Rehabilitation clinics need a ceiling gait training lift. It carries part or all of a patient's weight, in a harness, while the patient stands up and practises walking with one therapist. A maker of rehabilitation aids will sell it to clinics by catalogue, 300 sets a year, each with its track and a harness. The harness suits an adult of about 1.75 m and can be let out.

The patient sets the pace, so the lift must follow freely. It must also move under power for positioning, and pick a person up from the floor. A side bay meets the middle of the walking lane at a right angle. The lift parks and charges there, and must get there without being taken down.

The structural ceiling is at 3.0 m and the track's underside at 2.6 m. The ceiling offers a 24 V, 5 A safety supply, and the bay has mains. Rooms are dry and heated. With no power at all, the patient must still come down. A failure in the hoisting drive must not drop anyone.

The maker is a metal and sewing workshop. It can take on only a handful of dedicated tools, and two people do final assembly.

| Target | Value |
|---|---|
| Patient lifted | 220 kg |
| Safe working load of load-bearing parts | 300 kg |
| Lifting travel | 2.1 m |
| Lifting speed at 220 kg | 35 mm/s |
| Hanging gear, fully raised | at least 1.9 m above floor |
| Lane track; travel along it | 6.0 m; at least 5 m |
| Powered travel | at least 0.15 m/s |
| Patient's lean from plumb | 10° any way |
| Bay depth from lane's centre line | at most 1.3 m |
| Lane to charging place | at most 30 s |
| Lift without track and harness | at most 15 kg |
| Full-load raises of 0.5 m per charge | 20 |
| Emergency stop, grip height | at most 2.0 m |

The designer's answer:

**What hangs on the track**

The safe load is 300 kg, or 2,940 N. With about 13 kg of lift, the track sees 3,070 N. A 220 kg patient pulls 2,160 N, and a lean of 10° adds a side pull of 2,160 × tan 10° = 381 N.

First I decide what kind of support this is. Holding a constant force through each step would mean following a body that bobs about 20 mm each way at 2 Hz. That is 0.25 m/s and some 540 W at full load. Lifting at 35 mm/s takes 76 W. I set the support by strap length, so it isn't constant through the stride; whether clinics can train with that, the buyer has still to say.

The rail is a 6063-T6 extrusion, 56 × 90 mm. It has a slotted running chamber below and a clamp channel on top, so hangers can sit wherever the ceiling allows. The longest span is 1,350 mm. With a second moment of about 1.06 × 10⁶ mm⁴, the full load in mid-span bends it 2.1 mm at 47 MPa. One die serves the lane, the spur and the turning piece. Hangers are M10 rods of class 8.8. The six lane hangers and the spur's also get a steel vee brace against side pull, each on two ceiling anchors of its own. Without it on the two nearest the turntable, I estimate 240 MPa in the worst rod at 10° of lean.

**From lane to bay**

A curved branch with points would need perhaps a 600 mm radius. That uses up half the bay, puts a long moving rail under the full load, and serves only one half of the lane. A turntable at the crossing serves both halves with a plate 350 mm across, so I take that. A 286 mm piece of rail hangs from a 112-tooth rotor on a crossed-roller ring. Under a plumb load, the worst tilting moment comes when one bogie stands at the rail's end: 1,535 N × 0.143 m = 220 N m.

A worm gearmotor of 3.5 N m, taking 2 A of the ceiling's 5 A, drives the rotor through 18 teeth, which gives 3.5 × 112/18 = 22 N m before losses. It turns 90° at 9.5°/s. At each end of the quarter turn a pin on the rotor meets a fixed pin, so the rails line up on hard stops. The lift also always reaches the charger the same way round. Two guards on the rotor shut the rails that are out of line. A bolt on the trolley fits a notch found only in the turning rail, and the table's radio is fed only with that bolt fully out.

**Lifting a person on 24 V**

A 4 mm steel rope would want a drum of about 80 mm and would wander some 40 mm sideways as it winds. A woven tape, 36 × 1 mm and good for 15 kN, winds on itself over a 44 mm core and stays on the centre line. The full roll has a radius of 36 mm, so 2,160 N needs 78 N m, and 300 kg needs 106 N m.

Few compact gearmotors give that directly. I use a self-locking worm unit of 20 N m (56 N m stalled) and a 22:100 spur stage, which makes 91 N m before losses. At 300 kg the teeth carry 2,940 × 36/50 = 2.1 kN. On module 1 and 12 mm of width that is roughly 530 MPa at the pinion's tooth root, so both gears are case-hardened 16MnCr5.

A spring-applied brake on the motor's tail backs up the worm. If shaft, key or teeth fail, two centrifugal pawls on the spool gear fly into a ratchet ring on the side plate. I estimate that they trip at about 0.9 m/s, after some 50 mm of fall. With no power, one hand pulls the brake's release cord and the other cranks the worm. A turn lowers only 2π × 36/(78 × 4.55) = 0.6 mm, so this is the last resort after battery-powered emergency lowering.

A conductor rail would have to be broken at every port of the turntable, so the lift carries its own batteries: two sealed lead ones of 2.9 Ah. A 0.5 m raise takes 14 s at up to 13 A, and twenty take 1.0 Ah. At the spur's end two studs on the lid meet sprung contacts under the charger.

**Following the walker**

Each of two bogies has two 34 mm acetal load wheels, two guide wheels between ribs in the rail, and a ball bearing in the slot. When a 220 kg patient leans 10° sideways, the two wheels on one side carry everything, (2,160 + 130)/2 = 1,145 N each, 8.5 mm out from the bogie's face. That bends the 8 mm hardened axle to 194 MPa.

A motor that is always coupled would drag on the patient through its worm. I put an electromagnetic clutch between the worm wheel and a 70 mm rubber roller, and feed it only while a travel or turn key is held. At 60 rpm the roller gives 0.22 m/s. A 101 N spring, on a lever of 111 to 58 mm, presses the roller up with about 190 N less the drive's own weight. At a friction of 0.5, usual for rubber on dry paint, that grips with some 90 N, enough for the motor's 70 N peak.

**Bar and harness**

The spreader bar holds its two strap seats 520 mm apart. Each arm is 8 mm S355 plate, 40 mm deep at the boss. Half of 2,940 N at 244 mm bends it to 165 MPa. The boss turns on a thrust bearing, so the patient can turn round. In the harness, webbing and rated steel buckles carry the load all the way, and the spacer-fabric pads only line them.

**Making it at 300 a year**

Most metal pieces are laser-cut plate, bent where needed, or turned and milled bar. Bearing seats in the 6 mm aluminium side plates are finished in one holding. Injection moulds go to the three large covers, with 2.5 mm walls and 5° of draft on the body. One gravity die makes all four quarters of the turntable's skirt. Handset shells, drive housing and limit plate are printed in nylon powder and need no tools. With the rail's die that makes five dedicated tools; a mould for the silicone keypad would be a sixth, and the maker must say if that is still a handful.

**Wiring, assembly and service**

One control board stands on the side plate opposite the motor, and the two limit switches' leads reach it through a bushed window. Relay coils, brake, clutch and lock are all fed through the emergency switch, so pulling the cord cuts their power together.

The winch closes between its side plates. Then come the board, the base with its batteries, the strap, the trolley and the covers. The finished lift slides in from the spur before that end stop is fitted. At under 13 kg, still without its bar, it is the heaviest piece to raise, so two people can do the assembly. The strap's anchor bolt comes out through holes in the side plate and the board, so the strap can be changed without parting the chassis.

**Check against the brief**

- 220 kg: met. 78 N m is needed at the spool, 79 with bar and harness, against 87 rated and 110 at peak.
- 300 kg: the rail's 47 MPa stands against a yield of about 170, the arms' 165 against 355, and the axles' 260 (300 kg at 10° of lean) against at least 340. The bar's weakest section is the 12 mm hook rod: 1,470 N, 21 mm out, gives about 280 MPa inside its bend. That is under 355 but leaves little for a proof load, so a thicker rod has to be worked out first. The harness and the whole set are to be proof tested.
- Travel 2.1 m: met; the hooks come down to about 0.09 m above the floor.
- 35 mm/s: met on a full roll, where 46 rpm would give 38 mm/s, but missed over about the lowest 1.1 m. At the floor the roll's radius is 24 mm, the motor reaches about 54 rpm, and the strap runs at about 30 mm/s. Whether that is enough is a question for the buyer.
- Raised height: met for the spreader bar, 2.19 m under the hooks. The handset and the emergency pull hang lower, within reach.
- Lane: met, 6.0 m of track and 5.60 m of travel.
- Powered travel: 0.22 m/s at the motor's rated torque; rolling drag at full load is to be tested. Whether the lift follows freely isn't shown either: the clutch frees the motor, but the roller stays pressed to the rail, and the pull this takes has to be measured.
- Lean of 10°: met along the rail, missed sideways, as the strap rubs before that; to be tested for wear of the strap. Along the rail, an even way out would touch its flat side from about 7° toward the lift's nose. So the limit plate's throat and mouth are 1.2 mm wider that way, which leaves the strap 0.5 mm and 1.3 mm at 10°. The sewn stop is 12 mm thick, to catch in the 7.6 mm throat. Sideways, the strap's edge rubs the plate's mouth beyond about 4°. There the mouth must stay narrow, to keep the strap on its spool, and the strap needs a smooth steel edge in place of the printed nylon. That edge can't sit on the plate: at 10° the strap presses on it with 2,160 × (tan 10° − tan 4°) = 230 N, and in a raise the friction, some 46 N at 0.2, would lift the plate against its two small springs and stop the lift. The printed mouth, as drawn, can do the same. How an edge fixed to the base fits round the moving plate has to be worked out.
- Bay depth: met, 1.17 m with the bar turned lengthwise.
- Lane to charger: about 17 s from beside the turntable (3.3 s of slow approach, 9.5 s of turning, 4 s of travel). A far end of the lane adds 12 s under power, which makes 28.8 s without starts and stops. The controller sets the slow approach to 50 mm/s, as 25 mm/s would make that run 32 s; whether the bolt finds its notch at this speed, and the whole run stays within 30 s, is to be tested.
- Mass: met, about 13 kg.
- Twenty raises: 1.0 of 2.9 Ah, but the lowerings between them come on top and lead batteries give less at 13 A; to be tested.
- Emergency stop: met, the pull's lower edge is at 1.78 m.
- Lowering without power: not met, as it is too slow to be safe. 0.5 m takes about 780 turns of the crank on a full roll and 1,100 near the floor, with both hands at ceiling height. At a turn a second that is 13 to 18 minutes in the harness, so crank and brake cord must give way to a geared-up hand drive and release worked from the floor; the ratio has to be worked out.
- Drive failure: pawl speed and catch are to be tested.
- Harness: drawn for a 1.75 m adult, with spare length at chest, waist and thighs; the range of fit is to be tested.

The weak spots follow from my own choices and stay open. The lift motor has a 10% duty, so a 14 s raise wants two minutes of rest, which the buyer has to agree to. The turntable's own rods have no brace; the stress left in the worst rod at 10° of lean has still to be worked out against fatigue of its thread, and a brace added if it is too high. There is one strap, and the pawls don't protect against its breaking. New, it holds 15,000/2,940 = 5.1 times the safe load; whether enough is left once it is worn has to be worked out, and a stronger weave used if not.

Still open, and not yet in the model that follows:
- To change before release: the strap's way out at the sides, the hand lowering.
- To settle before release: the strap's strength, the hook rod, the turntable's rods, the buyer's answers on speed, rest and support, the maker's on the number of tools.

design.py (build123d, millimetres) builds the pieces and their assembly, and ends with product, the parts list, where each made piece names the folder of its shop programs. Its other words: bodies: what moves as one, the first standing still; joins: how the copies of a body hold; joints: a tree, each at 0 in the pose drawn; stops: copies that meet at the end of a range; couples: gears, screws, belts and cables; followers: pushed along until they touch; springs: their two ends; cables: drawn only; order: each copy with the way it comes from, and how far; show: about six seconds of the product at work; stands: false if it is held, hung or bolted down; mounted: what a wall, door or bench holds; pushed: stays until it is moved on; bends: pressed aside as the other moves; carries: the load of its use; yearly: how many are made in a year; spec: the ratings, loads, sizes and flows of such a product; drives: what moves each axis; tools: tool points with their payload; unit: two parts of one bought reducer or screw; tolerances: datums, sizes and fits that matter, by piece. Part 1 of 5:

FILE: design.py
"""Ceiling gait training lift: a battery hoist with spreader bar and walking harness, on a rail with a turntable."""
import math
from functools import cache

from build123d import *


FLOOR = -630  # where the wearer stands; heights count from the hanging harness's lowest edge
LEAD_IN = 0.5  # chamfer on bores and shaft ends
PRESS = 0.02  # interference of a press fit
CLEAR = {3: 3.4, 4: 4.5, 5: 5.5, 6: 6.6, 8: 9, 10: 11, 12: 13.5}  # clearance holes, ISO 273
PITCH = {3: 0.5, 4: 0.7, 5: 0.8, 6: 1, 8: 1.25, 10: 1.5, 12: 1.75}
B606, B608, B6803, B6903 = (6, 17, 6, 10.5), (8, 22, 7, 12.5), (17, 26, 5, 19.9), (17, 30, 7, 21.2)  # bore, outside, width, inner ring
HK1012, HK2016, B51101 = (10, 14, 12), (20, 26, 16), (12, 26, 9)  # bore, outside, width
CIRCLIP = {8: (7.6, 0.8, 0.9), 10: (9.6, 1, 1.3), 20: (19, 1.2, 1.3)}  # DIN 471: groove, ring, width of the groove

# ---- Track. Heights in the section count from the rail's underside.
RAIL_Z, CEILING_Z = FLOOR + 2600, FLOOR + 3000
RAIL_W, RAIL_H, RAIL_WALL = 56, 90, 3
RAIL_SLOT, RAIL_LIP, RAIL_CHAMBER, RAIL_WEB = 19, 6, 59, 4  # section
RAIL_TOP_LIP, RAIL_RIB_Z, RAIL_RIB_H, RAIL_RIB_GAP = 5, 49, 5, 34.6
RAIL_ROOF = RAIL_LIP + RAIL_CHAMBER + RAIL_WEB
PORT_R, PORT_GAP = 143, 1  # the turning rail's ends are round: its lips run right up to the fixed rails and leave the wheels a gap of 0.5
LINE_L = 6000  # the long rail from end to end
MAIN_L, SPUR_L, DEAD_END_L = LINE_L / 2 - PORT_R, 937, 70
STOP_SIZE, STOP_L, STOP_BOLT, STOP_FROM_END = (30, 35), 49.7, 8, 45
STOP_Z = RAIL_LIP + 1 + STOP_SIZE[1] / 2
HANGER_X, SPUR_HANGER_Y = (-2700, -1350, -925, 360, 1350, 2700), -890
ROD, TABLE_ROD, TABLE_ROD_X = 10, 12, 115  # the rods are of property class 8.8
CLAMP_L, CLAMP_NUT_W, CLAMP_NUT_T, SADDLE_T, HANGER_SADDLE_L = 32, 48, 10, 4, 100
BRACE_T, BRACE_LEG, BRACE_SPREAD, BRACE_TAB, BRACE_NECK = 5, 25, 200, 16, 20  # at every hanger
BRACE_H = CEILING_Z - RAIL_Z - RAIL_H - SADDLE_T
TIE_R = PORT_R + 18  # bolts tie the long rail's ends to the turntable; at the spur and the dead end a hanger rod does, and runs on to the ceiling
CHARGER, CHARGER_X, CHARGER_SCREW_Y, CHARGER_WINDOW, CHARGER_SEAM_X = (76, 190, 78), -68, 30, (4, 32, 33, 55), -7
CONTACT_X, LEAF_T, LEAF_W, LEAF_DROP, LEAF_SCREW_Y = (-68, -46), 0.6, 10, 20, 70

TABLE_D, TABLE_T, TABLE_EYE = 350, 6, 92
TABLE_Z = RAIL_Z + RAIL_H + SADDLE_T
SLEW, SLEW_INNER_D, SLEW_HOLES, SLEW_INNER_PCD, SLEW_OUTER_PCD = (55, 120, 15), 82, 8, 65, 105
TABLE_MODULE, ROTOR_TEETH, TABLE_PINION_TEETH = 2, 112, 18
ROTOR_T, ROTOR_BOSS_D, ROTOR_BOSS_H, ROTOR_EYE = 9, 78, 1, 40
ROTOR_Z = RAIL_Z + RAIL_ROOF
TURN_RAIL_SCREWS, STOP_PIN, STOP_PIN_R, STOP_PIN_ANGLE, TABLE_TURN = (-100, -55, 55, 100), (10, 20), 85, 45, 90
MAGNET, MAGNET_AT, SENSOR, SENSOR_ASIDE = (6, 3), (23.5, 78), (23, 14, 6), 7.5  # they tell the hoist that it stands in the middle of the turning rail
APPROACH_MAGNET_Y, APPROACH_SENSOR_Y = 130, -35  # on the rail's other lip; they slow powered travel before the middle
BOLT_AT, BOLT_D, BOLT_NOTCH = (-25, 80), 8, (10, 4)  # the hoist's bolt, and the width and depth of its notch in the turning rail
FLAG, FLAG_R, LINE_SENSOR, LINE_GAP, LINE_LEAD_D, LINE_LEAD_X = (6, 20), 100, (8, 30), 1, 3, (25, 28.5)  # a pin on the rotor stands under a sensor at each end of the turn
STOP_PIN_SEAT, FLAG_SEAT = STOP_PIN[0] - PRESS, FLAG[0] - PRESS  # reamed under size for pins ISO 2338 m6
ROOF_STRIP = (270, 44, 5)
ROOF_SCREWS = (*TURN_RAIL_SCREWS, -SLEW_INNER_PCD / 2, SLEW_INNER_PCD / 2)
GUARD_T, GUARD_R, GUARD_DROP, GUARD_SCREW_R, GUARD_ANGLES = 6, (90, 138), 50, 100, (-55, 0, 55)
TABLE_CENTRES = TABLE_MODULE * (ROTOR_TEETH + TABLE_PINION_TEETH) / 2
TABLE_PINION_X = 66
TABLE_PINION_Y = -math.sqrt(TABLE_CENTRES**2 - TABLE_PINION_X**2)
TABLE_PINION_T, TABLE_PINION_HUB, TABLE_PINION_L, TABLE_PINION_SET = 10, 15.95, 41, 36
SKIRT_TOP_R, SKIRT_LOW_R, SKIRT_LIP_R, SKIRT_H, SKIRT_ROUND, SKIRT_GAP = 164, 156, 145, 76, 8, 1
SKIRT_T, SKIRT_DRAFT, SKIRT_SEAMS, SKIRT_SCREWS, SKIRT_SCREW_R = 4, 0.035, (33, 57), (20, 70), 169.5
LEG_H, SHELF_T = 12, 2
SHELF_Z = TABLE_Z + TABLE_T + LEG_H
HOUSING_X, HOUSING_Y, HOUSING_H, HOUSING_EAVE = (-30, 50), (-150, 28), 41, 14  # from the pinion's axis
HOUSING_SCREWS, RECEIVER, RECEIVER_AT = [(-21, -141), (41, -141), (41, -75)], (44, 34, 20), (10, -122)
SUPPLY_D, SUPPLY_HOLE, SUPPLY_Z = 5, 8, 6.5
SMALL_BOX, SMALL_END, SMALL_CAN, SMALL_SHAFT, SHAFT_FLAT = (58, 40, 33), 18, (31.5, 52), (8, 15), 3  # the 58 x 40 worm gear motor
SMALL_HOLES, CLUTCH = [(x, y) for x in (-35, 13) for y in (-15, 15)], (38, 16)

# ---- Motor unit. Heights count from its underside, y from the strap.
UNIT_Z = RAIL_Z - 206
WALL, DRAFT = 2.5, 5
SEAM_Z, RIM_Z, ARCH_Z, ARCH_Y, BELLY_RISE, BELLY_ROUND = 22, 155, 55, -130, 27, 13
HALF_W, NOSE_Y, TAIL_Y, TAIL_ROUND = 106, -228, 126, 40  # at the seam
LID_ROWS = [(RIM_Z + WALL, 119, -241, 139, 119, 53), (164, 116, -200, 137, 108, 51), (175, 111, -140, 133, 88, 47),
            (187, 102, -82, 125, 62, 42), (197, 86, -50, 112, 45, 34)]  # z, half width, nose, tail, depth of nose, corner
LID_TOP = LID_ROWS[-1][0]
COVER_SCREWS = [(x, y) for x in (-72, 72) for y in (-125, 102)]
LID_SCREWS = [(x, y) for x in (-26, 26) for y in (-103, 103)]
WELL_D, RIB_T, RIB_TIP, RIB_H, RIB_Y, RIB_X = 10, 1.8, 1, 5, (-105, 60), (-40, 40)
LENS, LENS_T, LENS_Z, LENS_HOLE, LAMP_X, LAMP_D = (68, 15), 1, 46, 5.6, -14, 5
CORD_AT, PLUG_AT, PLUNGER_D, PLUNGER_BUSH = (84, 53), (57, 76), 9.75, (10, 12, 9, 18, 1)
SOCKET_D, PLUG_L, PLUG_WELL_D = 12, 16, 32  # the handset's plug
CRANK_D, CRANK_KEY, CRANK_TIP, CRANK_LEG, CRANK_THROW, CRANK_BEND, CRANK_HOLE = 6, 4, 8, 63, 50, 9, 6.5  # lowers by hand, through the tail
CRANK_Z, CLIP_X, CLIP_W, CLIP_WALL, CLIP_RISE, CLIP_MOUTH, CLIP_STEM, CLIP_BARB = 100, 35, 10, 1.2, 5, 5.2, (4.8, 9), 0.4  # it is kept in two clips on the tail
SPARE_KEYS, SPARE_KEYS_AT, SPARE_KEYS_SLOT = (44, 22, 0.8), (0, 76), (12, 7)  # emergency raising and lowering

# Chassis and winch
BASE_Z, BASE_T, BASE_HALF_W, BASE_Y, BASE_LIP = 13, 3, 94, (-185, 114), (80, 26)
BASE_WINDOWS = [(-82, -46, -60, 85), (48, 82, -60, 25), (-28, 48, -170, -142), (-28, 48, -118, -86)]
DECK_Z = BASE_Z + BASE_T
PLATE_X, PLATE_T, PLATE_TOP, PLATE_Y, PLATE_STEP = 36, 6, 139, 112, (-74, 101)
PLATE_OUT = PLATE_X + PLATE_T
BAR, BAR_Y, BAR_SCREW_X = 16, (-56, 102), 14
TOP_Z, TOP_T, TOP_Y, TOP_FLANGE, TOP_SCREW_Z, TOP_SCREW_Y = 144, 4, 114, 29, 127, (-100, -30, 100)
TOP_FACE = TOP_Z + TOP_T
MODULE, GEAR_TEETH, PINION_TEETH, BACKLASH = 1, 100, 22, 0.08
SPOOL_Y, SPOOL_Z = 12, 90
PINION_Y = SPOOL_Y + MODULE * (GEAR_TEETH + PINION_TEETH) / 2
STRAP_W, STRAP_RIBS, ROLL_D = 36, 12, 69
CORE_D, CORE_W, FLANGE_D, FLANGE_T, SPOOL_HUB_D, SPOOL_BOSS_D, SPOOL_BORE, SPOOL_X = 44, 38, 78, (6, 3), 39, 50, 22, 34
END_PLAY, THRUST_D, NEEDLE_SINK = 0.2, 30, 1  # the play is at each end
ANCHOR_D, ANCHOR_R, ANCHOR_L, ANCHOR_FLAT, ANCHOR_GAP, ANCHOR_CORNER, ANCHOR_SINK, ACCESS_D = 4, 19, 50, 16, 10, 3.2, (7.5, 8), 9
GEAR_FACE, GEAR_W, GEAR_RECESS, GEAR_RIM_D = -33, 12, 4.5, 90
GEAR_SCREW_R, GEAR_SCREWS = 30, (30, 90, 150, 210, 270, 330)
PAWL_T, PAWL_R, PAWL_PIVOT_R, PAWL_PIN_D, PAWL_ANGLES, PAWL_TIP, PAWL_TAIL = 5, 33, 26.5, 8, (50, 230), 65, -28
PAWL_JOURNAL_D, PAWL_HEAD, PAWL_PLAY = 9, (12, 1.2), 0.6  # the pin's shoulder sets the pawl's end play
PAWL_SEAT, HUB_SEAT_R, PAWL_MOUTH_R, PAWL_SEAT_R = -19, 18, 22.5, 29  # the spring's line: it stands in a pocket of the hub and is guided in a bore of the pawl
PAWL_SPRING_D, PAWL_WIRE, PAWL_BORE, HUB_POCKET = 3.2, 0.2, 3.4, (8, 3.6)
CATCH_T, CATCH_D, CATCH_TEETH, CATCH_TIP_R, CATCH_ROOT_R, CATCH_FACE, CATCH_NOTCH, CATCH_LAND, CATCH_SCREW_R = 6, 88, 10, 34, 38.5, 9, 17, 12, 39
AXLE_BORE, PINION_W, SHAFT_D, STUB_D, STUB_L, KEY, KEY_DEPTH = 12, 16, 19, 12, 40, (4, 32), 2.5
SPOOL_SEAT, AXLE_SEATS = HK2016[1] - 1.5 * PRESS, (HK2016[0] - 1.5 * PRESS, HK2016[0] + PRESS)  # the needle cups' seats are R6
SHAFT_SEATS, SHAFT_SEAT_DEPTH, SHAFT_FLOAT = (B6903[1] - PRESS / 2, B6803[1] + PRESS / 2), 5, 0.5  # M7 locates the shaft, in H7 its other bearing floats
JOURNAL_D, STUB_FIT = B6803[0] + 0.01, STUB_D + 0.01  # k5
MOTOR_PCD, MOTOR_BOSS, GEARBOX_D, GEARBOX_H, WORM_X, WORM_Z = 50.8, (12, 6), 74, 40, 31, 35
CAN_D, CAN_Y, SHIELD_T, WORM_RATIO = 60, (-38, -128), 6, 78
BRAKE_D, BRAKE_L, BRAKE_PCD, BRAKE_SHAFT = 56, 29, 48, 8
RELEASE_Z, RELEASE_ARM, RELEASE_YOKE, RELEASE_PIN_D, RELEASE_STEM_D, RELEASE_SWING, RELEASE_HOLE = 19, 78, (8, 2), 4, 6, 10, 4  # the brake's hand release, and its cord's way out
GUIDE_D, GUIDE_L, GUIDE_Y, GUIDE_Z, GUIDE_SEAT = 20, 71, -11.5, 29, HK1012[0] + 0.03
NOSE, NOSE_MOUTH, NOSE_DROP, THROAT, THROAT_Z = (44, 19), (41, 14), 3, 6.4, 13
NOSE_AT = (0, -0.5)  # its middle, from the strap
LEAN_ROOM = 1.2  # mouth and throat are so much wider toward the lift's nose, where the strap leans round its guide roller
LIMIT_T, LIMIT_TRAVEL, LIMIT_PINS, LIMIT_SHOULDER = 3, 2.8, [(-27, 8), (27, 8)], 12
LIMIT_CUP, LIMIT_WASHER = (6.4, 9.6), (4.3, 9, 0.8)
V3, V3_HOLES, V3_HINGE, V3_ROLLER = (27.8, 15.9, 10.3), [(-11.1, 5.15), (11.1, -5.15)], (-11.5, 8.6), (13.5, 14.1, 2.4)
ROTARY, ROTARY_HEAD, ROTARY_HOLES, ROTARY_SINK = (40, 49, 16), (18, 16, 22), [(x, -15.5) for x in (-12.5, 12.5)], (10.2, 6)  # the slack switch, about its shaft
WIRE_SHAFT, WIRE_HUB, WIRE_D, WIRE_L, WIRE_KNEE, WIRE_BEND, WIRE_TOE = (6, 18), (12, 10), 3, 78, (60, -14), 4.5, 24  # its arm bends round the roll, and the toe lies across the strap
WIRE_OUT, WIRE_SWING = 6, 14
UPPER_SWITCH, SLACK_PIVOT, SLACK_HEADING = (34, 35.5, 180), (-50, 108), -58  # y, z and angles on the board plate
LOOM_WINDOW = (46, 50, 16)
BATTERY, BATTERY_X, BATTERY_Y = (100, 56, 79), 10, (-158, -102)
HOLDER_T, HOLDER_W, HOLDER_FOOT, FOAM, FOAM_ROOM = 1.5, 16, 16, (70, 16, 3), 2
BOARD, BOARD_T, BOARD_AT, BOARD_FEET, BOARD_INSET = (110, 90), 1.6, (-17, 69), 10, 5
BOARD_HOLES = [(i * (BOARD[0] / 2 - BOARD_INSET), j * (BOARD[1] / 2 - BOARD_INSET)) for i in (-1, 1) for j in (-1, 1)]
TERMINALS = {"battery": (-32.4, 32), "motor": (-23.5, -39.5), "brake": (-18, 39), "sense": (-6.5, 39), "lamp": (5, 39), "charge": (14, 39), "travel": (25.5, 39),
             "centre": (37, 39), "handset": (49, 22), "stop": (49, 0), "limits": (49, -22), "spare keys": (39, -39), "approach": (-3.5, -39), "lock": (9.5, -39)}  # the plugs on the control board
FUSE, FUSE_AT, FUSE_LUG = (12, 26, 34), (85, -125), 19
BRACKET_T, BRACKET_Y, BRACKET_Z, BRACKET_SCREWS, TOGGLE_Z = 2, (72, 104), (42, 76), [(97, 50), (97, 68)], 59
TOGGLE_PIVOT, TOGGLE_TILT, TOGGLE_L = 8, 11, 17
PLUNGER_COLLAR, PLUNGER_BLADE, PLUNGER_HEAD, PLUNGER_EYE, PLUNGER_NOSE, KNOT_Z = (15, 3), 3, 12, 5.4, (8, 7), 30
PLUNGER_LASH = 0.4  # of the switch's lever in the eye
PLUNGER_STROKE = round(2 * (BRACKET_Y[0] + BRACKET_T - TOGGLE_PIVOT - CORD_AT[1]) * math.tan(math.radians(TOGGLE_TILT)) + PLUNGER_LASH, 1)

# Travel drive and trolley
RAIL_UP = RAIL_Z - UNIT_Z
ROLLER_D, ROLLER_W, HUB_D, HUB_BOSS, HUB_END, HUB_SET = 70, 34, 40, 18, 34, 29
ROLLER_PIN_L, ROLLER_PIN_SEAT, ROLLER_SHAFT_DEPTH = 40, SMALL_SHAFT[0] - 1.5 * PRESS, 14
ROLLER_Z = RAIL_UP - ROLLER_D / 2
CRADLE_T, CRADLE_X, CRADLE_Y, CRADLE_Z, CRADLE_WEB_TOP = 2, 36.5, (-40, 66), (150, 191), 168
PIVOT_Y, PIVOT_Z = 58, TOP_FACE + BAR / 2
PRESSER_Y, PRESSER_Z, PRESSER_SHOULDER, PRESSER_D, PRESSER_TAB = -53, 172, 30, 13, (24, -62)
POST_Y, POST_D, POST_BOLT, POST_PIN, POST_PIN_R = 90, 22, 8, (3, 10), 8
BOGIE, BOGIE_AXLE_Z, BUFFER, BUFFER_Z = (16, 64, 45), 27.5, (15, 10), 19.5
BOGIE_FOOT, SLOT_WHEEL_Y, SLOT_BOSS = (15, 12), -22.5, (9, 1.5)
WHEEL_D, WHEEL_W, WHEEL_LIP, WHEEL_SLEEVE, WHEEL_AXLE_L = 34, 9.5, 1.5, (12, 5), 46
WHEEL_SEAT, WHEEL_BEAD = B608[1] - 4 * PRESS, B608[1] - 0.6
WHEEL_Z = RAIL_UP + RAIL_LIP + WHEEL_D / 2
BOGIE_Z = WHEEL_Z - BOGIE_AXLE_Z
WHEEL_X = BOGIE[0] / 2 + WHEEL_SLEEVE[1]
SIDE_WHEEL_D, SIDE_WHEEL_Y, O_RING, O_RING_GROOVE = 31, 18, (28, 3), 3.15
SIDE_WHEEL_Z = BOGIE_Z + BOGIE[2] + WHEEL_SLEEVE[1]
BUFFER_UP, BUFFER_DEPTH = BOGIE_Z + BUFFER_Z - RAIL_UP, 13
LOCK, LOCK_HOLES, LOCK_DEPTH, BOLT_STROKE, BOLT_GAP, BOLT_COLLAR = (24, 22, 42), [(0, -7), (0, 7)], 9, 6, 2.5, (11, 20, 23)  # drawn back, the bolt clears the rail by the gap
LOCK_SCREWS = [(BOLT_AT[0] + x, BOLT_AT[1] + y) for x, y in LOCK_HOLES]

# ---- Spreader bar. Heights count from the boss's underside.
BOSS_Z, BOSS_D, BOSS_H, BOSS_SEAT = 1400, 32, 52, 14
ARM_T, ARM_DEPTH, ARM_SLOPE, ARM_END, ARM_ROOT_Z = 8, 39, 15, 233, 46
ARM_END_Z = ARM_ROOT_Z - (ARM_END - BOSS_D / 2) * math.tan(math.radians(ARM_SLOPE))
HOOK_D, HOOK_BEND, HOOK_DROP, HOOK_SEAT, HOOK_SEAT_SLOPE = 12, 14.5, 43, 55, 16
HOOK_BACK, HOOK_BACK_LEAN, HOOK_TIP, HOOK_TIP_SLOPE = 68, 6, 56, 27
LATCH_T, LATCH_EAR, LATCH_WEB, LATCH_SIDES, LATCH_PIN = 1, 4, (6.5, 32), (-14.4, 6.3), (4, 24)
LATCH_WIRE, LATCH_COIL_D, LATCH_COILS, LATCH_PITCH, LATCH_LEG = 1, 7, 7, 1.05, 15
SWIVEL_HEAD, SWIVEL_L, CROSS_PIN_D, CROSS_PIN_Z = (22, 5), 71, 6, 63
CROSS_BOLT_L, RING_HOLE, PIN_RING_R = 45, 41, 7.5
LINK, LINK_SOCKET, LINK_GAP, LINK_PIN_D, LINK_PINS = (32, 18, 48), (12.1, 17), (24, 20), 8, (8, 39)
STRAP_PIN_Z = BOSS_Z + CROSS_PIN_Z - LINK_PINS[0] + LINK_PINS[1]
LOOP_W, LOOP_L, LOOP_STOP, WEBBING_T = 23, 50, (12, 12), 1.5
STROKE = 2100

PAD_T, PAD_CORNER, PIPING_D, FRONT_Y = 5, 18, 7, -108
FACE_Y, LINING_Y = FRONT_Y - PAD_T / 2, -FRONT_Y - WEBBING_T  # a pad that lines the shoulder web lies one layer further in
SLING_W, SLING_EYE, SLING_SEAM, SLING_KNEE, SLING_L = 25, 45, 95, 588, 645
STITCH_D, STITCH_W, STITCH_BOXES = 0.6, 20, [(65, 90), (170, 195), (265, 290), (595, 640)]  # from the hook
SHOULDER_AT, SHOULDER_LEAN, SHOULDER_W, SHOULDER_L, SHOULDER_BACK_L, SHOULDER_ROUND, SHOULDER_WEB = (112, 828), 11, 56, 268, 160, 75, (50, 255)
CHEST = [(120, FRONT_Y, 15), (160, -50, 40), (160, 60, 60), (126, -FRONT_Y, 40)]  # the right half: x, y, radius
WAIST = [(128, FRONT_Y, 15), (152, -60, 40), (152, 65, 50), (128, -FRONT_Y, 15)]
CHEST_PAD_Z, CHEST_PAD_H, CHEST_BELT_Z, WAIST_PAD_Z, WAIST_PAD_H, WAIST_BELT_Z = 598, 106, 632, 420, 112, 413
BELT_W, WAIST_OPEN, WAIST_BUCKLE_X, SIDE_ADJUSTER_X, TAIL_W, HANGER_LOOP_L, BELT_LAP = 38, 55, 28, 110, 30, 62, 57
CHEST_TAIL, WAIST_TAIL, SIDE_TAIL = (-52, 290, 9), (-24, 290, 7), (141, 150, 14)  # the belts' free ends, by which they are let out: x of the fold, length, lean
RIB_L, LEG_L, SKEW = (180, 160), (215, 335.5), 5  # the loaded length and the tail, and how far each leans from its adjuster
CUFF_AT, CUFF_HALF, CUFF_ROUND, CUFF_H, CUFF_GAP, CUFF_WEB_W, CUFF_STRAP_W, CUFF_STRAP_Z = (89, -27, 105), 81, 48, 140, 16, 110, 20, (-30, 28)
CUFF_BUCKLE_L, CUFF_LOOP_TURN, CUFF_LOOP_L = 46, 45, 26  # the cuffs are buckled behind the thigh
RUNG, RUNG_PITCH, FRAME_RAIL, FITTING_T, FITTING_PLAY = (6, 3), 11, 2.5, 9, 2  # buckles and adjusters
ADJUSTER_L, BELT_BUCKLE_L, HIP_BUCKLE_L = 30, 56, 66

# ---- Handset and emergency pull
HANDSET_AT, HANDSET_LEAN = (-378, -150, 675), 26  # its top end
HANDSET_ROWS = [(0, 18, 12), (12, 34, 20), (45, 50, 26), (95, 48, 26), (150, 39, 23), (200, 32, 17), (215, 22, 10)]  # from the top, width, thickness
SHELL_T, LEAD_D, COIL_D, SHELL_SCREWS = 2, 4.5, 14, (28, 112, 175)
BOOT_NECK, BOOT_L = 6.2, 14
COIL_PITCH, COIL_PATH = 10, [(-14, -45, 1490), (-38, -70, 1320), (-78, -95, 1130), (-150, -125, 940), (-246, -140, 820)]
KEYS, KEY_D, KEYPAD = [(x, y) for x in (-9, 9) for y in (50, 68, 86)], 11, (34, 56, 1)
KEY_BOARD, KEY_BOARD_Y, KEY_BOARD_Z, KEY_SWITCH_H, KEY_PLUG_Y = (32, 98), 70, -1.6, 5, 36.5
JACK_AT, JACK_D, JACK_WALL, JACK_SEAT_D, JACK_FLANGE, JACK_BODY, JACK_PLUG_Y = (18, 140), 8, 3, 14, (10, 2), (6.5, 13), 102  # DC socket 5.5 x 2.1, which charges the hoist wherever it stands
HANGER_PATH, HANGER_T, HANGER_W = [(-6, 14), (-24, 14, 8), (-38, 42, 40), (-40, 90)], 7, 14
PULL_AT, PULL_SIDE, PULL_H, PULL_RIM, PULL_T, PULL_PANEL_T, CORD_D, KNOB = (-22, -40, 1238), 95, 92, 8, 5, 1, 2.5, (10, 18)


# ---------------------------------------------------------------- Shapes that several pieces use
UP = (Align.CENTER, Align.CENTER, Align.MIN)
DOWN = (Align.CENTER, Align.CENTER, Align.MAX)


def polar(radius, angle):
    return radius * math.cos(math.radians(angle)), radius * math.sin(math.radians(angle))


def span(x0, x1, y0, y1, radius=0):
    """A rectangle between its limits."""
    with BuildSketch() as sketch:
        with Locations(((x0 + x1) / 2, (y0 + y1) / 2)):
            RectangleRounded(x1 - x0, y1 - y0, radius) if radius else Rectangle(x1 - x0, y1 - y0)
    return sketch.sketch


def round_bar(d, z0, z1, at=(0, 0), plane=Plane.XY):
    return Solid.make_cylinder(d / 2, z1 - z0, Plane(plane.from_local_coords((*at, z0)), plane.x_dir, plane.z_dir))


def drilled(d, depth, at, along):
    """A blind hole with the drill's point."""
    with BuildPart() as hole:
        with BuildSketch(Plane.XZ):
            Polygon((0, 0), (d / 2, 0), (d / 2, depth), (0, depth + 0.3 * d), align=None)
        revolve(axis=Axis.Z)
    return Plane(at, z_dir=along) * hole.part


def rims(part, *places):
    """The circular edges about z with these (diameter, height)."""
    circles = part.edges().filter_by(GeomType.CIRCLE)
    return [e for e in circles for d, z in places if abs(e.radius - d / 2) < 1e-3 and (e.arc_center - Vector(0, 0, z)).length < 1e-3]


def mouths(part, z, *diameters):
    """The circular edges at this height with these diameters, wherever they lie."""
    return [e for e in part.edges().filter_by(GeomType.CIRCLE) if abs(e.arc_center.Z - z) < 1e-3 and any(abs(e.radius - d / 2) < 1e-3 for d in diameters)]


def shifted(path, by):
    """A path of (x, y, radius) corners, moved to its right."""
    points = [Vector(p[:2]) for p in path]
    ways = [(b - a).normalized() for a, b in zip(points, points[1:])]
    result = []
    for point, corner, a, b in zip(points, path, [ways[0], *ways], [*ways, ways[-1]]):
        moved = point + Vector(a.Y + b.Y, -a.X - b.X) * (by / (1 + a.dot(b)))
        result.append((moved.X, moved.Y, corner[2] + by * math.copysign(1, a.cross(b).Z) if len(corner) > 2 else 0))
    return result


def course(path):
    """The lines and arcs of a path of (x, y, radius) corners."""
    points = [Vector(p[:2]) for p in path]
    edges, start = [], points[0]
    for before, point, after, corner in zip(points, points[1:], points[2:], path[1:]):
        a, b = (point - before).normalized(), (after - point).normalized()
        reach = corner[2] * math.tan(math.radians(a.get_angle(b)) / 2)
        if (point - a * reach - start).length > 1e-4:
            edges.append(Edge.make_line(start, point - a * reach))
        edges.append(Edge.make_tangent_arc(point - a * reach, a, point + b * reach))
        start = point + b * reach
    return [*edges, Edge.make_line(start, points[-1])]


def strip(path, thickness):
    """The section of a bent sheet or strap along its middle line."""
    right, left = shifted(path, thickness / 2), shifted(path, -thickness / 2)
    ends = [Edge.make_line(right[k][:2], left[k][:2]) for k in (0, -1)]
    face = Face(Wire(course(right) + course(left) + ends))
    return face if face.normal_at().Z > 0 else -face


def both_halves(half):
    """A path and, after it, its mirror image."""
    return [*half, *[(-p[0], *p[1:]) for p in reversed(half)]]


def gear_outline(module, teeth, backlash):
    """Involute teeth of 20 degrees, one of them on +x."""
    pitch_r = module * teeth / 2
    base_r, tip_r, root_r = pitch_r * math.cos(math.radians(20)), pitch_r + module, pitch_r - 1.25 * module
    involute = lambda r: math.degrees(math.tan(a := math.acos(base_r / max(r, base_r))) - a)
    half = lambda r: 90 / teeth - math.degrees(backlash / 2 / pitch_r) + involute(pitch_r) - involute(r)
    flank = (root_r, pitch_r, tip_r) if root_r > base_r else (base_r, pitch_r, tip_r)
    edges = []
    for k in range(teeth):
        mid, step = k * 360 / teeth, 360 / teeth
        for side in (-1, 1):
            edges.append(Edge.make_three_point_arc(*[polar(r, mid + side * half(r)) for r in flank]))
            if root_r < base_r:
                edges.append(Edge.make_line(*[polar(r, mid + side * half(r)) for r in (root_r, base_r)]))
        edges.append(Edge.make_three_point_arc(*[polar(tip_r, mid + side * half(tip_r)) for side in (-1, 0, 1)]))
        edges.append(Edge.make_three_point_arc(*[polar(root_r, mid + a) for a in (half(root_r), step / 2, step - half(root_r))]))
    face = Face(Wire(edges))
    return face if face.normal_at().Z > 0 else -face


def grooved_axle(d, length, inner, bore=0):
    """An axle about its middle, with a circlip groove outside each of two faces `inner` from the middle."""
    groove_d, _, width = CIRCLIP[round(d)]
    with BuildPart() as axle:
        Cylinder(d / 2, length)
        if bore:
            Hole(bore / 2)
        chamfer(rims(axle, (d, length / 2), (d, -length / 2)), LEAD_IN)
        with BuildSketch(Plane.XZ):
            with Locations((d / 2, inner + width / 2), (d / 2, -inner - width / 2)):
                Rectangle(d - groove_d, width)
        revolve(axis=Axis.Z, mode=Mode.SUBTRACT)
    return axle.part


def coil(outer, wire, length):
    """A coil spring at its fitted length."""
    with BuildPart() as spring:
        Cylinder(outer / 2, length, align=UP)
        Hole(outer / 2 - wire)
    return spring.part


# ---------------------------------------------------------------- Track
def rail_section():
    """Running chamber with guide ribs under a slotted channel for the clamps."""
    inner = RAIL_W / 2 - RAIL_WALL
    with BuildSketch() as section:
        add(span(-RAIL_W / 2, RAIL_W / 2, 0, RAIL_H, 3))
        add(span(-inner, inner, RAIL_LIP, RAIL_LIP + RAIL_CHAMBER, 2), mode=Mode.SUBTRACT)
        add(span(-inner, inner, RAIL_ROOF, RAIL_H - RAIL_TOP_LIP, 0.5), mode=Mode.SUBTRACT)
        with Locations((0, 0), (0, RAIL_H)):
            Rectangle(RAIL_SLOT, 3 * RAIL_LIP, mode=Mode.SUBTRACT)
        with Locations(*[(side * (RAIL_RIB_GAP + RAIL_W) / 4, RAIL_RIB_Z) for side in (-1, 1)]):
            Rectangle((RAIL_W - RAIL_RIB_GAP) / 2, RAIL_RIB_H)
    return section.sketch


def fixed_rail(length):
    """A rail along +x from the turntable, drilled for the bolt of its end stop."""
    with BuildPart() as rail:
        extrude(Plane.YZ * rail_section(), length)
        add(round_bar(CLEAR[STOP_BOLT], -RAIL_W, RAIL_W, (length - STOP_FROM_END, STOP_Z), Plane.XZ), mode=Mode.SUBTRACT)
    return rail.part


def make_main_rail():
    return fixed_rail(MAIN_L)


def make_spur_rail():
    return fixed_rail(SPUR_L)


def make_dead_end_rail():  # shuts the fourth port
    return fixed_rail(DEAD_END_L)


MAGNETS = [MAGNET_AT, *[(-MAGNET_AT[0], end * APPROACH_MAGNET_Y) for end in (-1, 1)]]


def make_turning_rail():
    """The same section with its clamp channel milled off. Its notch is the only place on the track where the hoist's bolt can go right out."""
    with BuildPart() as rail:
        extrude(Plane.YZ * rail_section(), PORT_R, both=True)
        add(round_bar(2 * PORT_R, 0, RAIL_LIP) + round_bar(2 * (PORT_R - PORT_GAP), RAIL_LIP, RAIL_ROOF), mode=Mode.INTERSECT)
        for x, y in MAGNETS:
            add(drilled(MAGNET[0] + 0.1, MAGNET[1], (y, -x, 0), (0, 0, 1)), mode=Mode.SUBTRACT)
        with BuildSketch():
            SlotCenterPoint((BOLT_AT[1], RAIL_W / 2), (BOLT_AT[1], -BOLT_AT[0]), BOLT_NOTCH[0])
        extrude(amount=BOLT_NOTCH[1], mode=Mode.SUBTRACT)
        with Locations(*[(x, 0, RAIL_ROOF) for x in ROOF_SCREWS]):
            Hole(CLEAR[5] / 2)
    return rail.part


def make_roof_strip():
    """Backs the turning rail's thin roof where the screws carry it"""
    length, width, thick = ROOF_STRIP
    with BuildPart() as backing:
        extrude(span(-length / 2, length / 2, -width / 2, width / 2, 4), thick)
        with Locations(*[Location((x, 0, 0), (180, 0, 0)) for x in ROOF_SCREWS]):
            CounterSinkHole(CLEAR[5] / 2, 5.6, counter_sink_angle=90)
    return backing.part


def make_end_stop():
    with BuildPart() as stop:
        Box(*STOP_SIZE, STOP_L)
        Hole(CLEAR[STOP_BOLT] / 2)
        add(drilled(4, BUFFER_DEPTH, (-STOP_SIZE[0] / 2, BUFFER_UP - STOP_Z, 0), (1, 0, 0)), mode=Mode.SUBTRACT)  # M4, for a buffer
    return stop.part


def make_clamp_nut():
    with BuildPart() as nut:
        with BuildSketch():
            RectangleRounded(CLAMP_L, CLAMP_NUT_W, 4)
        extrude(amount=CLAMP_NUT_T)
        Hole(ROD / 2)  # M10
    return nut.part


def saddle_plate(length):
    with BuildPart() as saddle:
        with BuildSketch():
            RectangleRounded(length, RAIL_W, 4)
            Circle(CLEAR[ROD] / 2, mode=Mode.SUBTRACT)
        extrude(amount=SADDLE_T)
    return saddle.part


def make_saddle():
    return saddle_plate(CLAMP_L)


def make_hanger_saddle():
    return saddle_plate(HANGER_SADDLE_L)


def make_side_brace():
    """A vee across the rail, with its foot under a hanger's nut and two tabs for ceiling anchors. It takes the side pull and the rail's roll off the rod"""
    t, foot, head = BRACE_T, RAIL_W / 2, (BRACE_SPREAD + BRACE_LEG) / 2
    web, shoulder = -BRACE_TAB - t, BRACE_H - BRACE_NECK
    with BuildPart() as brace:
        extrude(Plane.XZ * strip([(BRACE_TAB, t / 2), (web, t / 2, 2 * t), (web, BRACE_H - t / 2, 2 * t), (BRACE_TAB, BRACE_H - t / 2)], t), 2 * head, both=True)
        with BuildSketch(Plane.YZ) as vee:
            Polygon(*both_halves([(foot, -t), (foot, BRACE_NECK), (head, shoulder), (head, BRACE_H + t), (head - BRACE_LEG, BRACE_H + t), (head - BRACE_LEG, shoulder), (2 * t, 2 * BRACE_NECK)]), align=None)
            fillet(vee.vertices().filter_by_position(Axis.Y, 2 * BRACE_NECK - 1, 2 * BRACE_NECK + 1), 2 * t)
        extrude(amount=2 * BRACE_TAB, both=True, mode=Mode.INTERSECT)
        with GridLocations(0, BRACE_SPREAD / 2, 1, 3):
            Hole(CLEAR[ROD] / 2)
    return brace.part


def make_charger_plate():
    """A long saddle that carries the charger beside the spur."""
    with BuildPart() as plate:
        with BuildSketch():
            add(span(CHARGER_X - 15, RAIL_W / 2, -CHARGER_SCREW_Y - 10, CHARGER_SCREW_Y + 10, 6))
            Circle(CLEAR[ROD] / 2, mode=Mode.SUBTRACT)
            with Locations((CHARGER_X, -CHARGER_SCREW_Y), (CHARGER_X, CHARGER_SCREW_Y)):
                Circle(CLEAR[4] / 2, mode=Mode.SUBTRACT)
        extrude(amount=SADDLE_T)
    return plate.part


def make_dock_leaf():
    """A contact that hangs under the charger; its ramp rides up on a stud of the lid."""
    low = LEAF_T / 2 - LEAF_DROP
    with BuildPart() as leaf:
        extrude(Plane.YZ * strip([(7, -LEAF_T / 2), (-9, -LEAF_T / 2, 2.2), (-45, low, 2.2), (-72, low, 2.2), (-80, low + 4)], LEAF_T), LEAF_W / 2, both=True)
        Hole(CLEAR[3] / 2)
    return leaf.part


# ---------------------------------------------------------------- Turntable
SLEW_OUTER = [polar(SLEW_OUTER_PCD / 2, (k + 0.5) * 360 / SLEW_HOLES) for k in range(SLEW_HOLES)]
SLEW_INNER = [polar(SLEW_INNER_PCD / 2, k * 360 / SLEW_HOLES) for k in range(SLEW_HOLES)]
QUARTERS = (0, 90, 180, 270)
TABLE_MOTOR_SCREWS = [(TABLE_PINION_X - y, TABLE_PINION_Y + x) for x, y in SMALL_HOLES]
SKIRT_HOLES = [polar(SKIRT_SCREW_R, quarter + a) for quarter in QUARTERS for a in SKIRT_SCREWS]
# A pin on the rotor runs between two pins in the plate. The drive holds it against one of them, and the fixed rails are lined up to that before their ties are tightened.
PIN_ANGLE = 2 * math.degrees(math.asin(STOP_PIN[0] / 2 / STOP_PIN_R))
ROTOR_PIN, PLATE_PINS = polar(STOP_PIN_R, STOP_PIN_ANGLE), [polar(STOP_PIN_R, STOP_PIN_ANGLE + a) for a in (-PIN_ANGLE, TABLE_TURN + PIN_ANGLE)]
LINE_SENSORS = [polar(FLAG_R, STOP_PIN_ANGLE + a) for a in (0, TABLE_TURN)]
GUARD_SCREWS = [polar(GUARD_SCREW_R, a) for a in GUARD_ANGLES]


def make_ceiling_plate():
    with BuildPart() as plate:
        with BuildSketch():
            Circle(TABLE_D / 2)
            Circle(TABLE_EYE / 2, mode=Mode.SUBTRACT)
            with PolarLocations(TIE_R, 4):
                Circle(CLEAR[ROD] / 2, mode=Mode.SUBTRACT)
            with PolarLocations(TABLE_ROD_X, 2):
                Circle(CLEAR[TABLE_ROD] / 2, mode=Mode.SUBTRACT)
        extrude(amount=TABLE_T)
        with Locations(*SLEW_OUTER):
            Hole(5 / 2)  # M5
        with Locations(*SKIRT_HOLES):
            Hole(4 / 2)  # M4
        with Locations(*PLATE_PINS):
            Hole(STOP_PIN_SEAT / 2)
        with Locations(*LINE_SENSORS):
            Hole(LINE_SENSOR[0] / 2)  # M8 x 1
        with Locations((TABLE_PINION_X, TABLE_PINION_Y)):
            Hole(18 / 2)  # seat of the pinion's bush, H7
        with Locations(*[Location((*p, 0), (180, 0, 0)) for p in TABLE_MOTOR_SCREWS]):
            CounterSinkHole(CLEAR[4] / 2, 4.5, counter_sink_angle=90)
    return plate.part


def make_rotor_gear():
    with BuildPart() as rotor:
        extrude(gear_outline(TABLE_MODULE, ROTOR_TEETH, 2 * BACKLASH), ROTOR_T)
        Cylinder(ROTOR_BOSS_D / 2, ROTOR_T + ROTOR_BOSS_H, align=UP)
        Hole(ROTOR_EYE / 2)
        with Locations(*[Location((*p, 0), (180, 0, 0)) for p in SLEW_INNER if abs(p[0]) > 1]):
            CounterSinkHole(CLEAR[5] / 2, 5.6, counter_sink_angle=90)
        with Locations(*[p for p in SLEW_INNER if abs(p[0]) < 1]):
            Hole(CLEAR[5] / 2)  # these two screws pass through the rail as well
        with Locations(*[(0, y) for y in TURN_RAIL_SCREWS]):
            Hole(5 / 2)  # M5
        with Locations(*[(side * x, y) for side in (-1, 1) for x, y in GUARD_SCREWS]):
            Hole(6 / 2)  # M6
        with Locations(ROTOR_PIN):
            Hole(STOP_PIN_SEAT / 2)
        with Locations(LINE_SENSORS[0]):
            Hole(FLAG_SEAT / 2)
    return rotor.part


def make_guard():
    """A band at the height of the buffers: at any angle of the rotor it shuts each rail that is not in line."""
    with BuildPart() as guard:
        with BuildSketch() as band:
            Circle(GUARD_R[1])
            Circle(GUARD_R[0], mode=Mode.SUBTRACT)
            split(bisect_by=Plane.YZ.offset(RAIL_W / 2 + SKIRT_GAP))
            fillet(band.vertices(), 3)
            with Locations(*GUARD_SCREWS):
                Circle(CLEAR[6] / 2, mode=Mode.SUBTRACT)
        extrude(amount=GUARD_T)
    return guard.part


def make_table_pinion():
    with BuildPart() as pinion:
        extrude(gear_outline(TABLE_MODULE, TABLE_PINION_TEETH, 2 * BACKLASH), TABLE_PINION_T)
        Cylinder(TABLE_PINION_HUB / 2, TABLE_PINION_L, align=UP)
        add(drilled(SMALL_SHAFT[0], SMALL_SHAFT[1], (0, 0, TABLE_PINION_L), (0, 0, -1)), mode=Mode.SUBTRACT)
        chamfer(rims(pinion, (TABLE_PINION_HUB, TABLE_PINION_L), (SMALL_SHAFT[0], TABLE_PINION_L)), LEAD_IN)
        add(round_bar(4, 0, TABLE_PINION_HUB, (0, TABLE_PINION_SET), Plane.YZ), mode=Mode.SUBTRACT)  # M4 set screw
    return pinion.part


SKIRT_PATH = [(TABLE_D / 2, -SKIRT_T / 2), (SKIRT_TOP_R - SKIRT_T / 2, -SKIRT_T / 2, SKIRT_T / 2 + 1.5),
              (SKIRT_LOW_R - SKIRT_T / 2, SKIRT_T / 2 - SKIRT_H, SKIRT_ROUND), (SKIRT_LIP_R, SKIRT_T / 2 - SKIRT_H)]


def make_skirt_panel():
    """A quarter of the dish, between two ports; it keeps the trolley in the turning rail. Two seams mark where a further port can be cut out."""
    edge, slope = RAIL_W / 2 + SKIRT_GAP, (SKIRT_TOP_R - SKIRT_LOW_R) / (SKIRT_H - SKIRT_T)
    with BuildPart() as panel:
        with BuildSketch(Plane.XZ):
            add(strip(SKIRT_PATH, SKIRT_T))
            for r, z, inward in ((TABLE_D / 2, 0, -1), (SKIRT_LIP_R, SKIRT_T - SKIRT_H, 1)):  # draft on both rims
                Polygon((r, z), (r, z - SKIRT_T), (r + inward * SKIRT_DRAFT * SKIRT_T, z - SKIRT_T), align=None, mode=Mode.SUBTRACT)
        revolve(axis=Axis.Z, revolution_arc=90)
        split(bisect_by=Plane((edge, 0, 0), z_dir=(1, 0, SKIRT_DRAFT)))
        split(bisect_by=Plane((0, edge, 0), z_dir=(0, 1, SKIRT_DRAFT)))
        for angle in SKIRT_SEAMS:
            foot = Plane((SKIRT_LOW_R + 0.4, 0, -SKIRT_H), (1, 0, -slope), (slope, 0, 1))
            add(Rot(0, 0, angle) * round_bar(2.4, 0, SKIRT_H - 1.5 * SKIRT_T, plane=foot), mode=Mode.SUBTRACT)
        with Locations(*[polar(SKIRT_SCREW_R, a) for a in SKIRT_SCREWS]):
            Hole(CLEAR[4] / 2)
    return panel.part


def make_drive_shelf():
    """The floor of the turntable's drive housing, about the pinion's axis."""
    with BuildPart() as shelf:
        with BuildSketch():
            add(span(*HOUSING_X, *HOUSING_Y, 3))
            Circle(7, mode=Mode.SUBTRACT)
            with Locations(*[(-y, x) for x, y in SMALL_HOLES]):
                Circle(CLEAR[4] / 2, mode=Mode.SUBTRACT)
            with Locations(*HOUSING_SCREWS):
                Circle(CLEAR[3] / 2, mode=Mode.SUBTRACT)
        extrude(amount=SHELF_T)
    return shelf.part


def housing_body(inset):
    left, right, top = HOUSING_X[0] + inset, HOUSING_X[1] - inset, HOUSING_H - inset
    with BuildPart() as body:
        with BuildSketch(Plane.XZ.offset(-HOUSING_Y[1] + inset)):
            with BuildLine():
                Polyline((right, HOUSING_EAVE - inset / 2), (right, 0), (left, 0), (left, top), (0, top))
                TangentArc((0, top), (right, HOUSING_EAVE - inset / 2), tangent=(1, 0))
            make_face()
        extrude(amount=HOUSING_Y[1] - HOUSING_Y[0] - 2 * inset)
        fillet(body.edges().filter_by(lambda e: e.bounding_box().max.Z > 1 and abs(e.center().X) > 1e-3), 3 - inset)
    return body.part


def make_drive_housing():
    with BuildPart() as housing:
        add(housing_body(0))
        add(housing_body(SHELL_T), mode=Mode.SUBTRACT)
        for at in HOUSING_SCREWS:
            add(round_bar(7, 0, HOUSING_H, at) & housing_body(SHELL_T / 2))
            add(round_bar(2.3, 0, 10, at), mode=Mode.SUBTRACT)
        add(round_bar(SUPPLY_HOLE, HOUSING_X[1] - 6, HOUSING_X[1], (RECEIVER_AT[1], SUPPLY_Z), Plane.YZ), mode=Mode.SUBTRACT)  # bush of the supply lead
        extrude(span(LINE_LEAD_X[0] - 2, LINE_LEAD_X[1] + 2, HOUSING_Y[1] - 2 * SHELL_T, HOUSING_Y[1]), LINE_LEAD_D + 1, mode=Mode.SUBTRACT)  # the sensors' leads
    return housing.part


# ---------------------------------------------------------------- Covers of the motor unit
def plan(z, half, nose, tail, depth, corner):
    """A level outline with a round nose and a square tail."""
    with BuildSketch(Plane.XY.offset(z)) as outline:
        add(span(-half, half, nose + depth, tail))
        fillet(outline.vertices().group_by(Axis.Y)[-1], corner)
        with BuildLine():
            if half == depth:
                ThreePointArc((-half, nose + depth), (0, nose), (half, nose + depth))
            else:
                add(Pos(0, nose + depth) * Edge.make_ellipse(half, depth, start_angle=180, end_angle=360))
            Line((half, nose + depth), (-half, nose + depth))
        make_face()
    return outline.sketch


def flare(z):
    """How far the wall stands out at this height, compared with the seam."""
    return (z - SEAM_Z) * math.tan(math.radians(DRAFT))


def hull(inset, z0, z1):
    """The tapered body that the body cover and the bottom cover share."""
    with BuildPart() as body:
        for z in (z0, z1):
            out = flare(z) - inset
            add(plan(z, HALF_W + out, NOSE_Y - out, TAIL_Y + out, HALF_W + out, TAIL_ROUND + out))
        loft(ruled=True)
    return body.part


def above_arch(z, rise, inset=0):
    """All that lies above a level which sweeps up by `rise` at the nose."""
    radius = ((ARCH_Y - NOSE_Y + flare(ARCH_Z)) ** 2 + rise**2) / (2 * rise)
    with BuildPart() as room:
        with BuildSketch(Plane.YZ):
            with Locations((ARCH_Y, z + radius)):
                Circle(radius - inset)
            add(span(ARCH_Y, 2 * radius, z + inset, z + 2 * radius - inset))
        extrude(amount=2 * HALF_W, both=True)
    return room.part


@cache
def belly(inset):
    with BuildPart() as body:
        add(hull(inset, -5, ARCH_Z + 20))
        add(above_arch(0, BELLY_RISE, inset), mode=Mode.INTERSECT)
        floors = body.faces().filter_by(lambda f: f.normal_at().Z < -0.8)
        fillet([e for e in floors.edges() if abs(e.center().Y - ARCH_Y) > 1e-3], BELLY_ROUND - inset)
    return body.part


def well(at, floor, mouth, grow=0):
    """The drafted pocket for a cover screw, from its floor to its mouth."""
    depth = abs(mouth - floor)
    return Solid.make_cone(WELL_D / 2 + grow, WELL_D / 2 + grow + 0.03 * depth, depth, Plane((*at, floor), z_dir=(0, 0, mouth - floor)))


def rib_places():
    """Planes across the wall, x outward from its outer face at the seam."""
    sides = [Plane((s * HALF_W, y, 0), (s, 0, 0), (0, -s, 0)) for s in (-1, 1) for y in RIB_Y]
    return sides + [Plane((x, TAIL_Y, 0), (0, 1, 0), (1, 0, 0)) for x in RIB_X]


def rib(place, outline, root, tip):
    """A rib across the wall that thins from the height `root` to the height `tip`."""
    with BuildPart() as web:
        with BuildSketch(place):
            Polygon(*outline, align=None)
        extrude(amount=RIB_T, both=True)
        with BuildSketch(Plane(place.origin, place.z_dir, -place.x_dir)):
            Polygon((-RIB_T / 2, root), (RIB_T / 2, root), (RIB_TIP / 2, tip), (-RIB_TIP / 2, tip), align=None)
        extrude(amount=40, both=True, mode=Mode.INTERSECT)
    return web.part

def body_moulding():
    with BuildPart() as cover:
        add(hull(0, SEAM_Z - 5, RIM_Z))
        add(hull(WALL, SEAM_Z - 6, RIM_Z + 1), mode=Mode.SUBTRACT)
        add(above_arch(SEAM_Z, ARCH_Z - SEAM_Z), mode=Mode.INTERSECT)
    return cover.part


CRANK_AT = (-PLATE_OUT - WORM_X, SPOOL_Z - WORM_Z)
RELEASE_AT = (CRANK_AT[0], CRANK_AT[1] + RELEASE_ARM)
TAIL_FACE = Pos(0, TAIL_Y + flare(CRANK_Z), CRANK_Z) * Rot(-90 - DRAFT, 0, 0)
CLIPS = [TAIL_FACE * Pos(side * CLIP_X, side * CRANK_THROW / 2) for side in (-1, 1)]


def make_body_cover():
    with BuildPart() as cover:
        add(body_moulding())
        for d, at in ((CRANK_HOLE, CRANK_AT), (RELEASE_HOLE, RELEASE_AT)):  # guides for the crank and the brake's cord
            add(round_bar(d, -TAIL_Y - 15, 10 - TAIL_Y, at, Plane.XZ), mode=Mode.SUBTRACT)
        with Locations(*CLIPS):
            Cylinder(CLIP_STEM[0] / 2, 3 * WALL, mode=Mode.SUBTRACT)
    return cover.part


CRANK_FLATS = CRANK_KEY - 0.05  # hexagon 4, ISO 2936


def make_lowering_crank():
    """Reaches through the tail into the end of the lift motor's worm"""
    with BuildPart() as crank:
        with BuildSketch(Plane.XY.offset(-CRANK_TIP)):
            Circle(CRANK_D / 2)
        sweep(path=Plane.XZ * Wire(course([(0, -CRANK_TIP), (0, -CRANK_LEG, CRANK_BEND), (CRANK_THROW, -CRANK_LEG, CRANK_BEND), (CRANK_THROW, -2 * CRANK_LEG)])))
        chamfer(crank.faces().sort_by(Axis.Z)[0].edges(), LEAD_IN)
        with BuildSketch():
            RegularPolygon(CRANK_FLATS / 2, 6, major_radius=False)
        extrude(amount=-CRANK_TIP)
    return crank.part


LENS_R = HALF_W + flare(LENS_Z)
LENS_PLACE = Pos(0, NOSE_Y + HALF_W, LENS_Z) * Pos(0, -LENS_R, 0) * Rot(DRAFT, 0, 0)
LAMP_Y = NOSE_Y + HALF_W - math.sqrt(LENS_R**2 - LAMP_X**2)


def bottom_moulding():
    with BuildPart() as cover:
        add(belly(0))
        add(belly(WALL), mode=Mode.SUBTRACT)
        add(above_arch(SEAM_Z, ARCH_Z - SEAM_Z), mode=Mode.SUBTRACT)
        for place in rib_places():  # they lead the body cover onto the rim
            add(rib(place, [(-11, 1.8), (-5, 5.5), (-2.3, 12), (-1.5, SEAM_Z - 1), (-WALL - 0.15, SEAM_Z - 1), (-WALL - 0.6, SEAM_Z + RIB_H), (-6, SEAM_Z + RIB_H)], 0, SEAM_Z + RIB_H))
        for at in COVER_SCREWS:
            add(well(at, BASE_Z, WALL / 2, 2))
            add(well(at, BASE_Z - WALL, -1), mode=Mode.SUBTRACT)
        add(well(PLUG_AT, BASE_Z, WALL / 2, (PLUG_WELL_D - WELL_D) / 2 + 2))
        add(well(PLUG_AT, BASE_Z - WALL, -1, (PLUG_WELL_D - WELL_D) / 2), mode=Mode.SUBTRACT)  # room for two fingers on the handset's plug
        with Locations(*COVER_SCREWS):
            Hole(CLEAR[4] / 2)
        with Locations(PLUG_AT):
            Hole(SOCKET_D / 2 + 2.5)
        with BuildSketch():
            with Locations(NOSE_AT):
                RectangleRounded(NOSE[0] + 1, NOSE[1] + 1, 3)
            with Locations(CORD_AT):
                Circle(PLUNGER_BUSH[0] / 2 + 0.75)
            with Locations(SPARE_KEYS_AT):
                RectangleRounded(*SPARE_KEYS_SLOT, 2)
        extrude(amount=2 * WALL, mode=Mode.SUBTRACT)
    return cover.part


def make_bottom_cover():
    with BuildPart() as cover:
        add(bottom_moulding())
        add(round_bar(LAMP_D, -LAMP_Y - 6, -LAMP_Y + 2, (LAMP_X, LENS_Z), Plane.XZ), mode=Mode.SUBTRACT)
    return cover.part


@cache
def dome(inset):
    with BuildPart() as body:
        for k, (z, half, nose, tail, depth, corner) in enumerate(LID_ROWS):
            back = 0.7 * inset if k else inset
            add(plan(z - inset, half - back, nose + back, tail - back, depth - back - 1, corner - back))
        loft()
        if inset < WALL:
            extrude(body.faces().sort_by(Axis.Z)[0], WALL - inset)  # the rim
    return body.part


def make_lid():
    sky = Pos(0, 0, RIM_Z + 0.5) * Box(4 * HALF_W, 8 * HALF_W, LID_TOP, align=UP) - dome(WALL / 2)  # ribs and wells end inside the wall
    with BuildPart() as lid:
        add(dome(0))
        add(dome(WALL), mode=Mode.SUBTRACT)
        for place in rib_places():  # they centre the body cover's rim
            inside = flare(RIM_Z) - WALL - 0.6
            outline = [(inside - 0.6, RIM_Z - RIB_H), (inside, RIM_Z + 1), (inside + 9, RIM_Z + 1), (inside - 6, LID_TOP), (inside - 4, RIM_Z - RIB_H)]
            add(rib(place, outline, LID_TOP, RIM_Z - RIB_H) - sky)
        for at in LID_SCREWS:
            add(well(at, TOP_FACE, LID_TOP + 2, 2) - sky)
            add(well(at, TOP_FACE + WALL, LID_TOP + 1), mode=Mode.SUBTRACT)
        with Locations(*LID_SCREWS):
            Hole(CLEAR[4] / 2)
        with BuildSketch(Plane.XY.offset(RIM_Z)):
            RectangleRounded(ROLLER_W + 4, 0.85 * ROLLER_D, 3)
            with Locations((0, -POST_Y), (0, POST_Y)):
                Circle(POST_D / 2 + 1)
            with Locations(*[(x, 0) for x in CONTACT_X]):
                Circle(CLEAR[5] / 2)
            with Locations(BOLT_AT):
                Circle(BOLT_D / 2 + 1)
        extrude(amount=LID_TOP - RIM_Z, mode=Mode.SUBTRACT)
    return lid.part


def make_lens():
    """The oval window on the nose, bent to it."""
    with BuildPart() as lens:
        with BuildSketch():
            with Locations((0, LENS_R)):
                Circle(LENS_R + LENS_T)
                Circle(LENS_R, mode=Mode.SUBTRACT)
        extrude(amount=LENS[1], both=True)
        with BuildSketch(Plane.XZ):
            Ellipse(LENS[0] / 2, LENS[1] / 2)
            with Locations((LAMP_X, 0)):
                Circle(LENS_HOLE / 2, mode=Mode.SUBTRACT)
        extrude(amount=10, both=True, mode=Mode.INTERSECT)
    return lens.part


# ---------------------------------------------------------------- Chassis
ANCHOR_AT = polar(ANCHOR_R, 180)
ACCESS_AT = (SPOOL_Y + ANCHOR_AT[0], SPOOL_Z + ANCHOR_AT[1])
MOTOR_HOLES = [polar(MOTOR_PCD / 2, a) for a in (0, 120, 240)]
CATCH_SCREWS = [polar(CATCH_SCREW_R, (k + 0.5) * 360 / CATCH_TEETH) for k in range(CATCH_TEETH)]
CATCH_HOLES = [(SPOOL_Y + y, SPOOL_Z + z) for y, z in CATCH_SCREWS]
FEET = [(BOARD_AT[0] + x, BOARD_AT[1] + y) for x, y in BOARD_HOLES]
HOLDER_SCREWS = [(BATTERY_X + side * (BATTERY[0] / 2 + HOLDER_FOOT - 5), y) for y in BATTERY_Y for side in (-1, 1)]
BASE_SCREWS = [(side * BAR_SCREW_X, y) for y in BAR_Y for side in (-1, 1)]


def switch_holes(y, z, angle):
    return [tuple((Pos(y, z) * Rot(0, 0, angle) * Pos(*hole)).position)[:2] for hole in V3_HOLES]


SWITCH_HOLES = switch_holes(*UPPER_SWITCH)
SLACK_SCREWS = [(SLACK_PIVOT[0] + y, SLACK_PIVOT[1] + z) for y, z in ROTARY_HOLES]


def side_plate(axle_seat, shaft_seat, inner):
    """What both side plates have; `inner` is the height of the face that looks into the chassis."""
    with BuildPart() as plate:
        with BuildSketch() as outline:
            add(span(PLATE_STEP[0], PLATE_Y, DECK_Z, PLATE_TOP))
            add(span(-PLATE_Y, 0, PLATE_STEP[1], PLATE_TOP))
            fillet(outline.vertices(), 4)
            with Locations(*[(y, DECK_Z + BAR / 2) for y in BAR_Y]):
                Circle(CLEAR[5] / 2, mode=Mode.SUBTRACT)
            with Locations((PINION_Y, SPOOL_Z)):
                Circle(round(shaft_seat) / 2 - 1.5, mode=Mode.SUBTRACT)
        extrude(amount=PLATE_T)
        with Locations((PINION_Y, SPOOL_Z, inner)):
            Cylinder(shaft_seat / 2, 2 * SHAFT_SEAT_DEPTH, mode=Mode.SUBTRACT)
        with Locations((SPOOL_Y, SPOOL_Z)):
            Hole(axle_seat / 2)
        with Locations((GUIDE_Y, GUIDE_Z)):
            Hole(GUIDE_SEAT / 2)
        with Locations(*[(y, TOP_SCREW_Z) for y in TOP_SCREW_Y]):
            Hole(6 / 2)  # M6
        chamfer(mouths(plate, inner, axle_seat, shaft_seat, GUIDE_SEAT), LEAD_IN)
    return plate.part
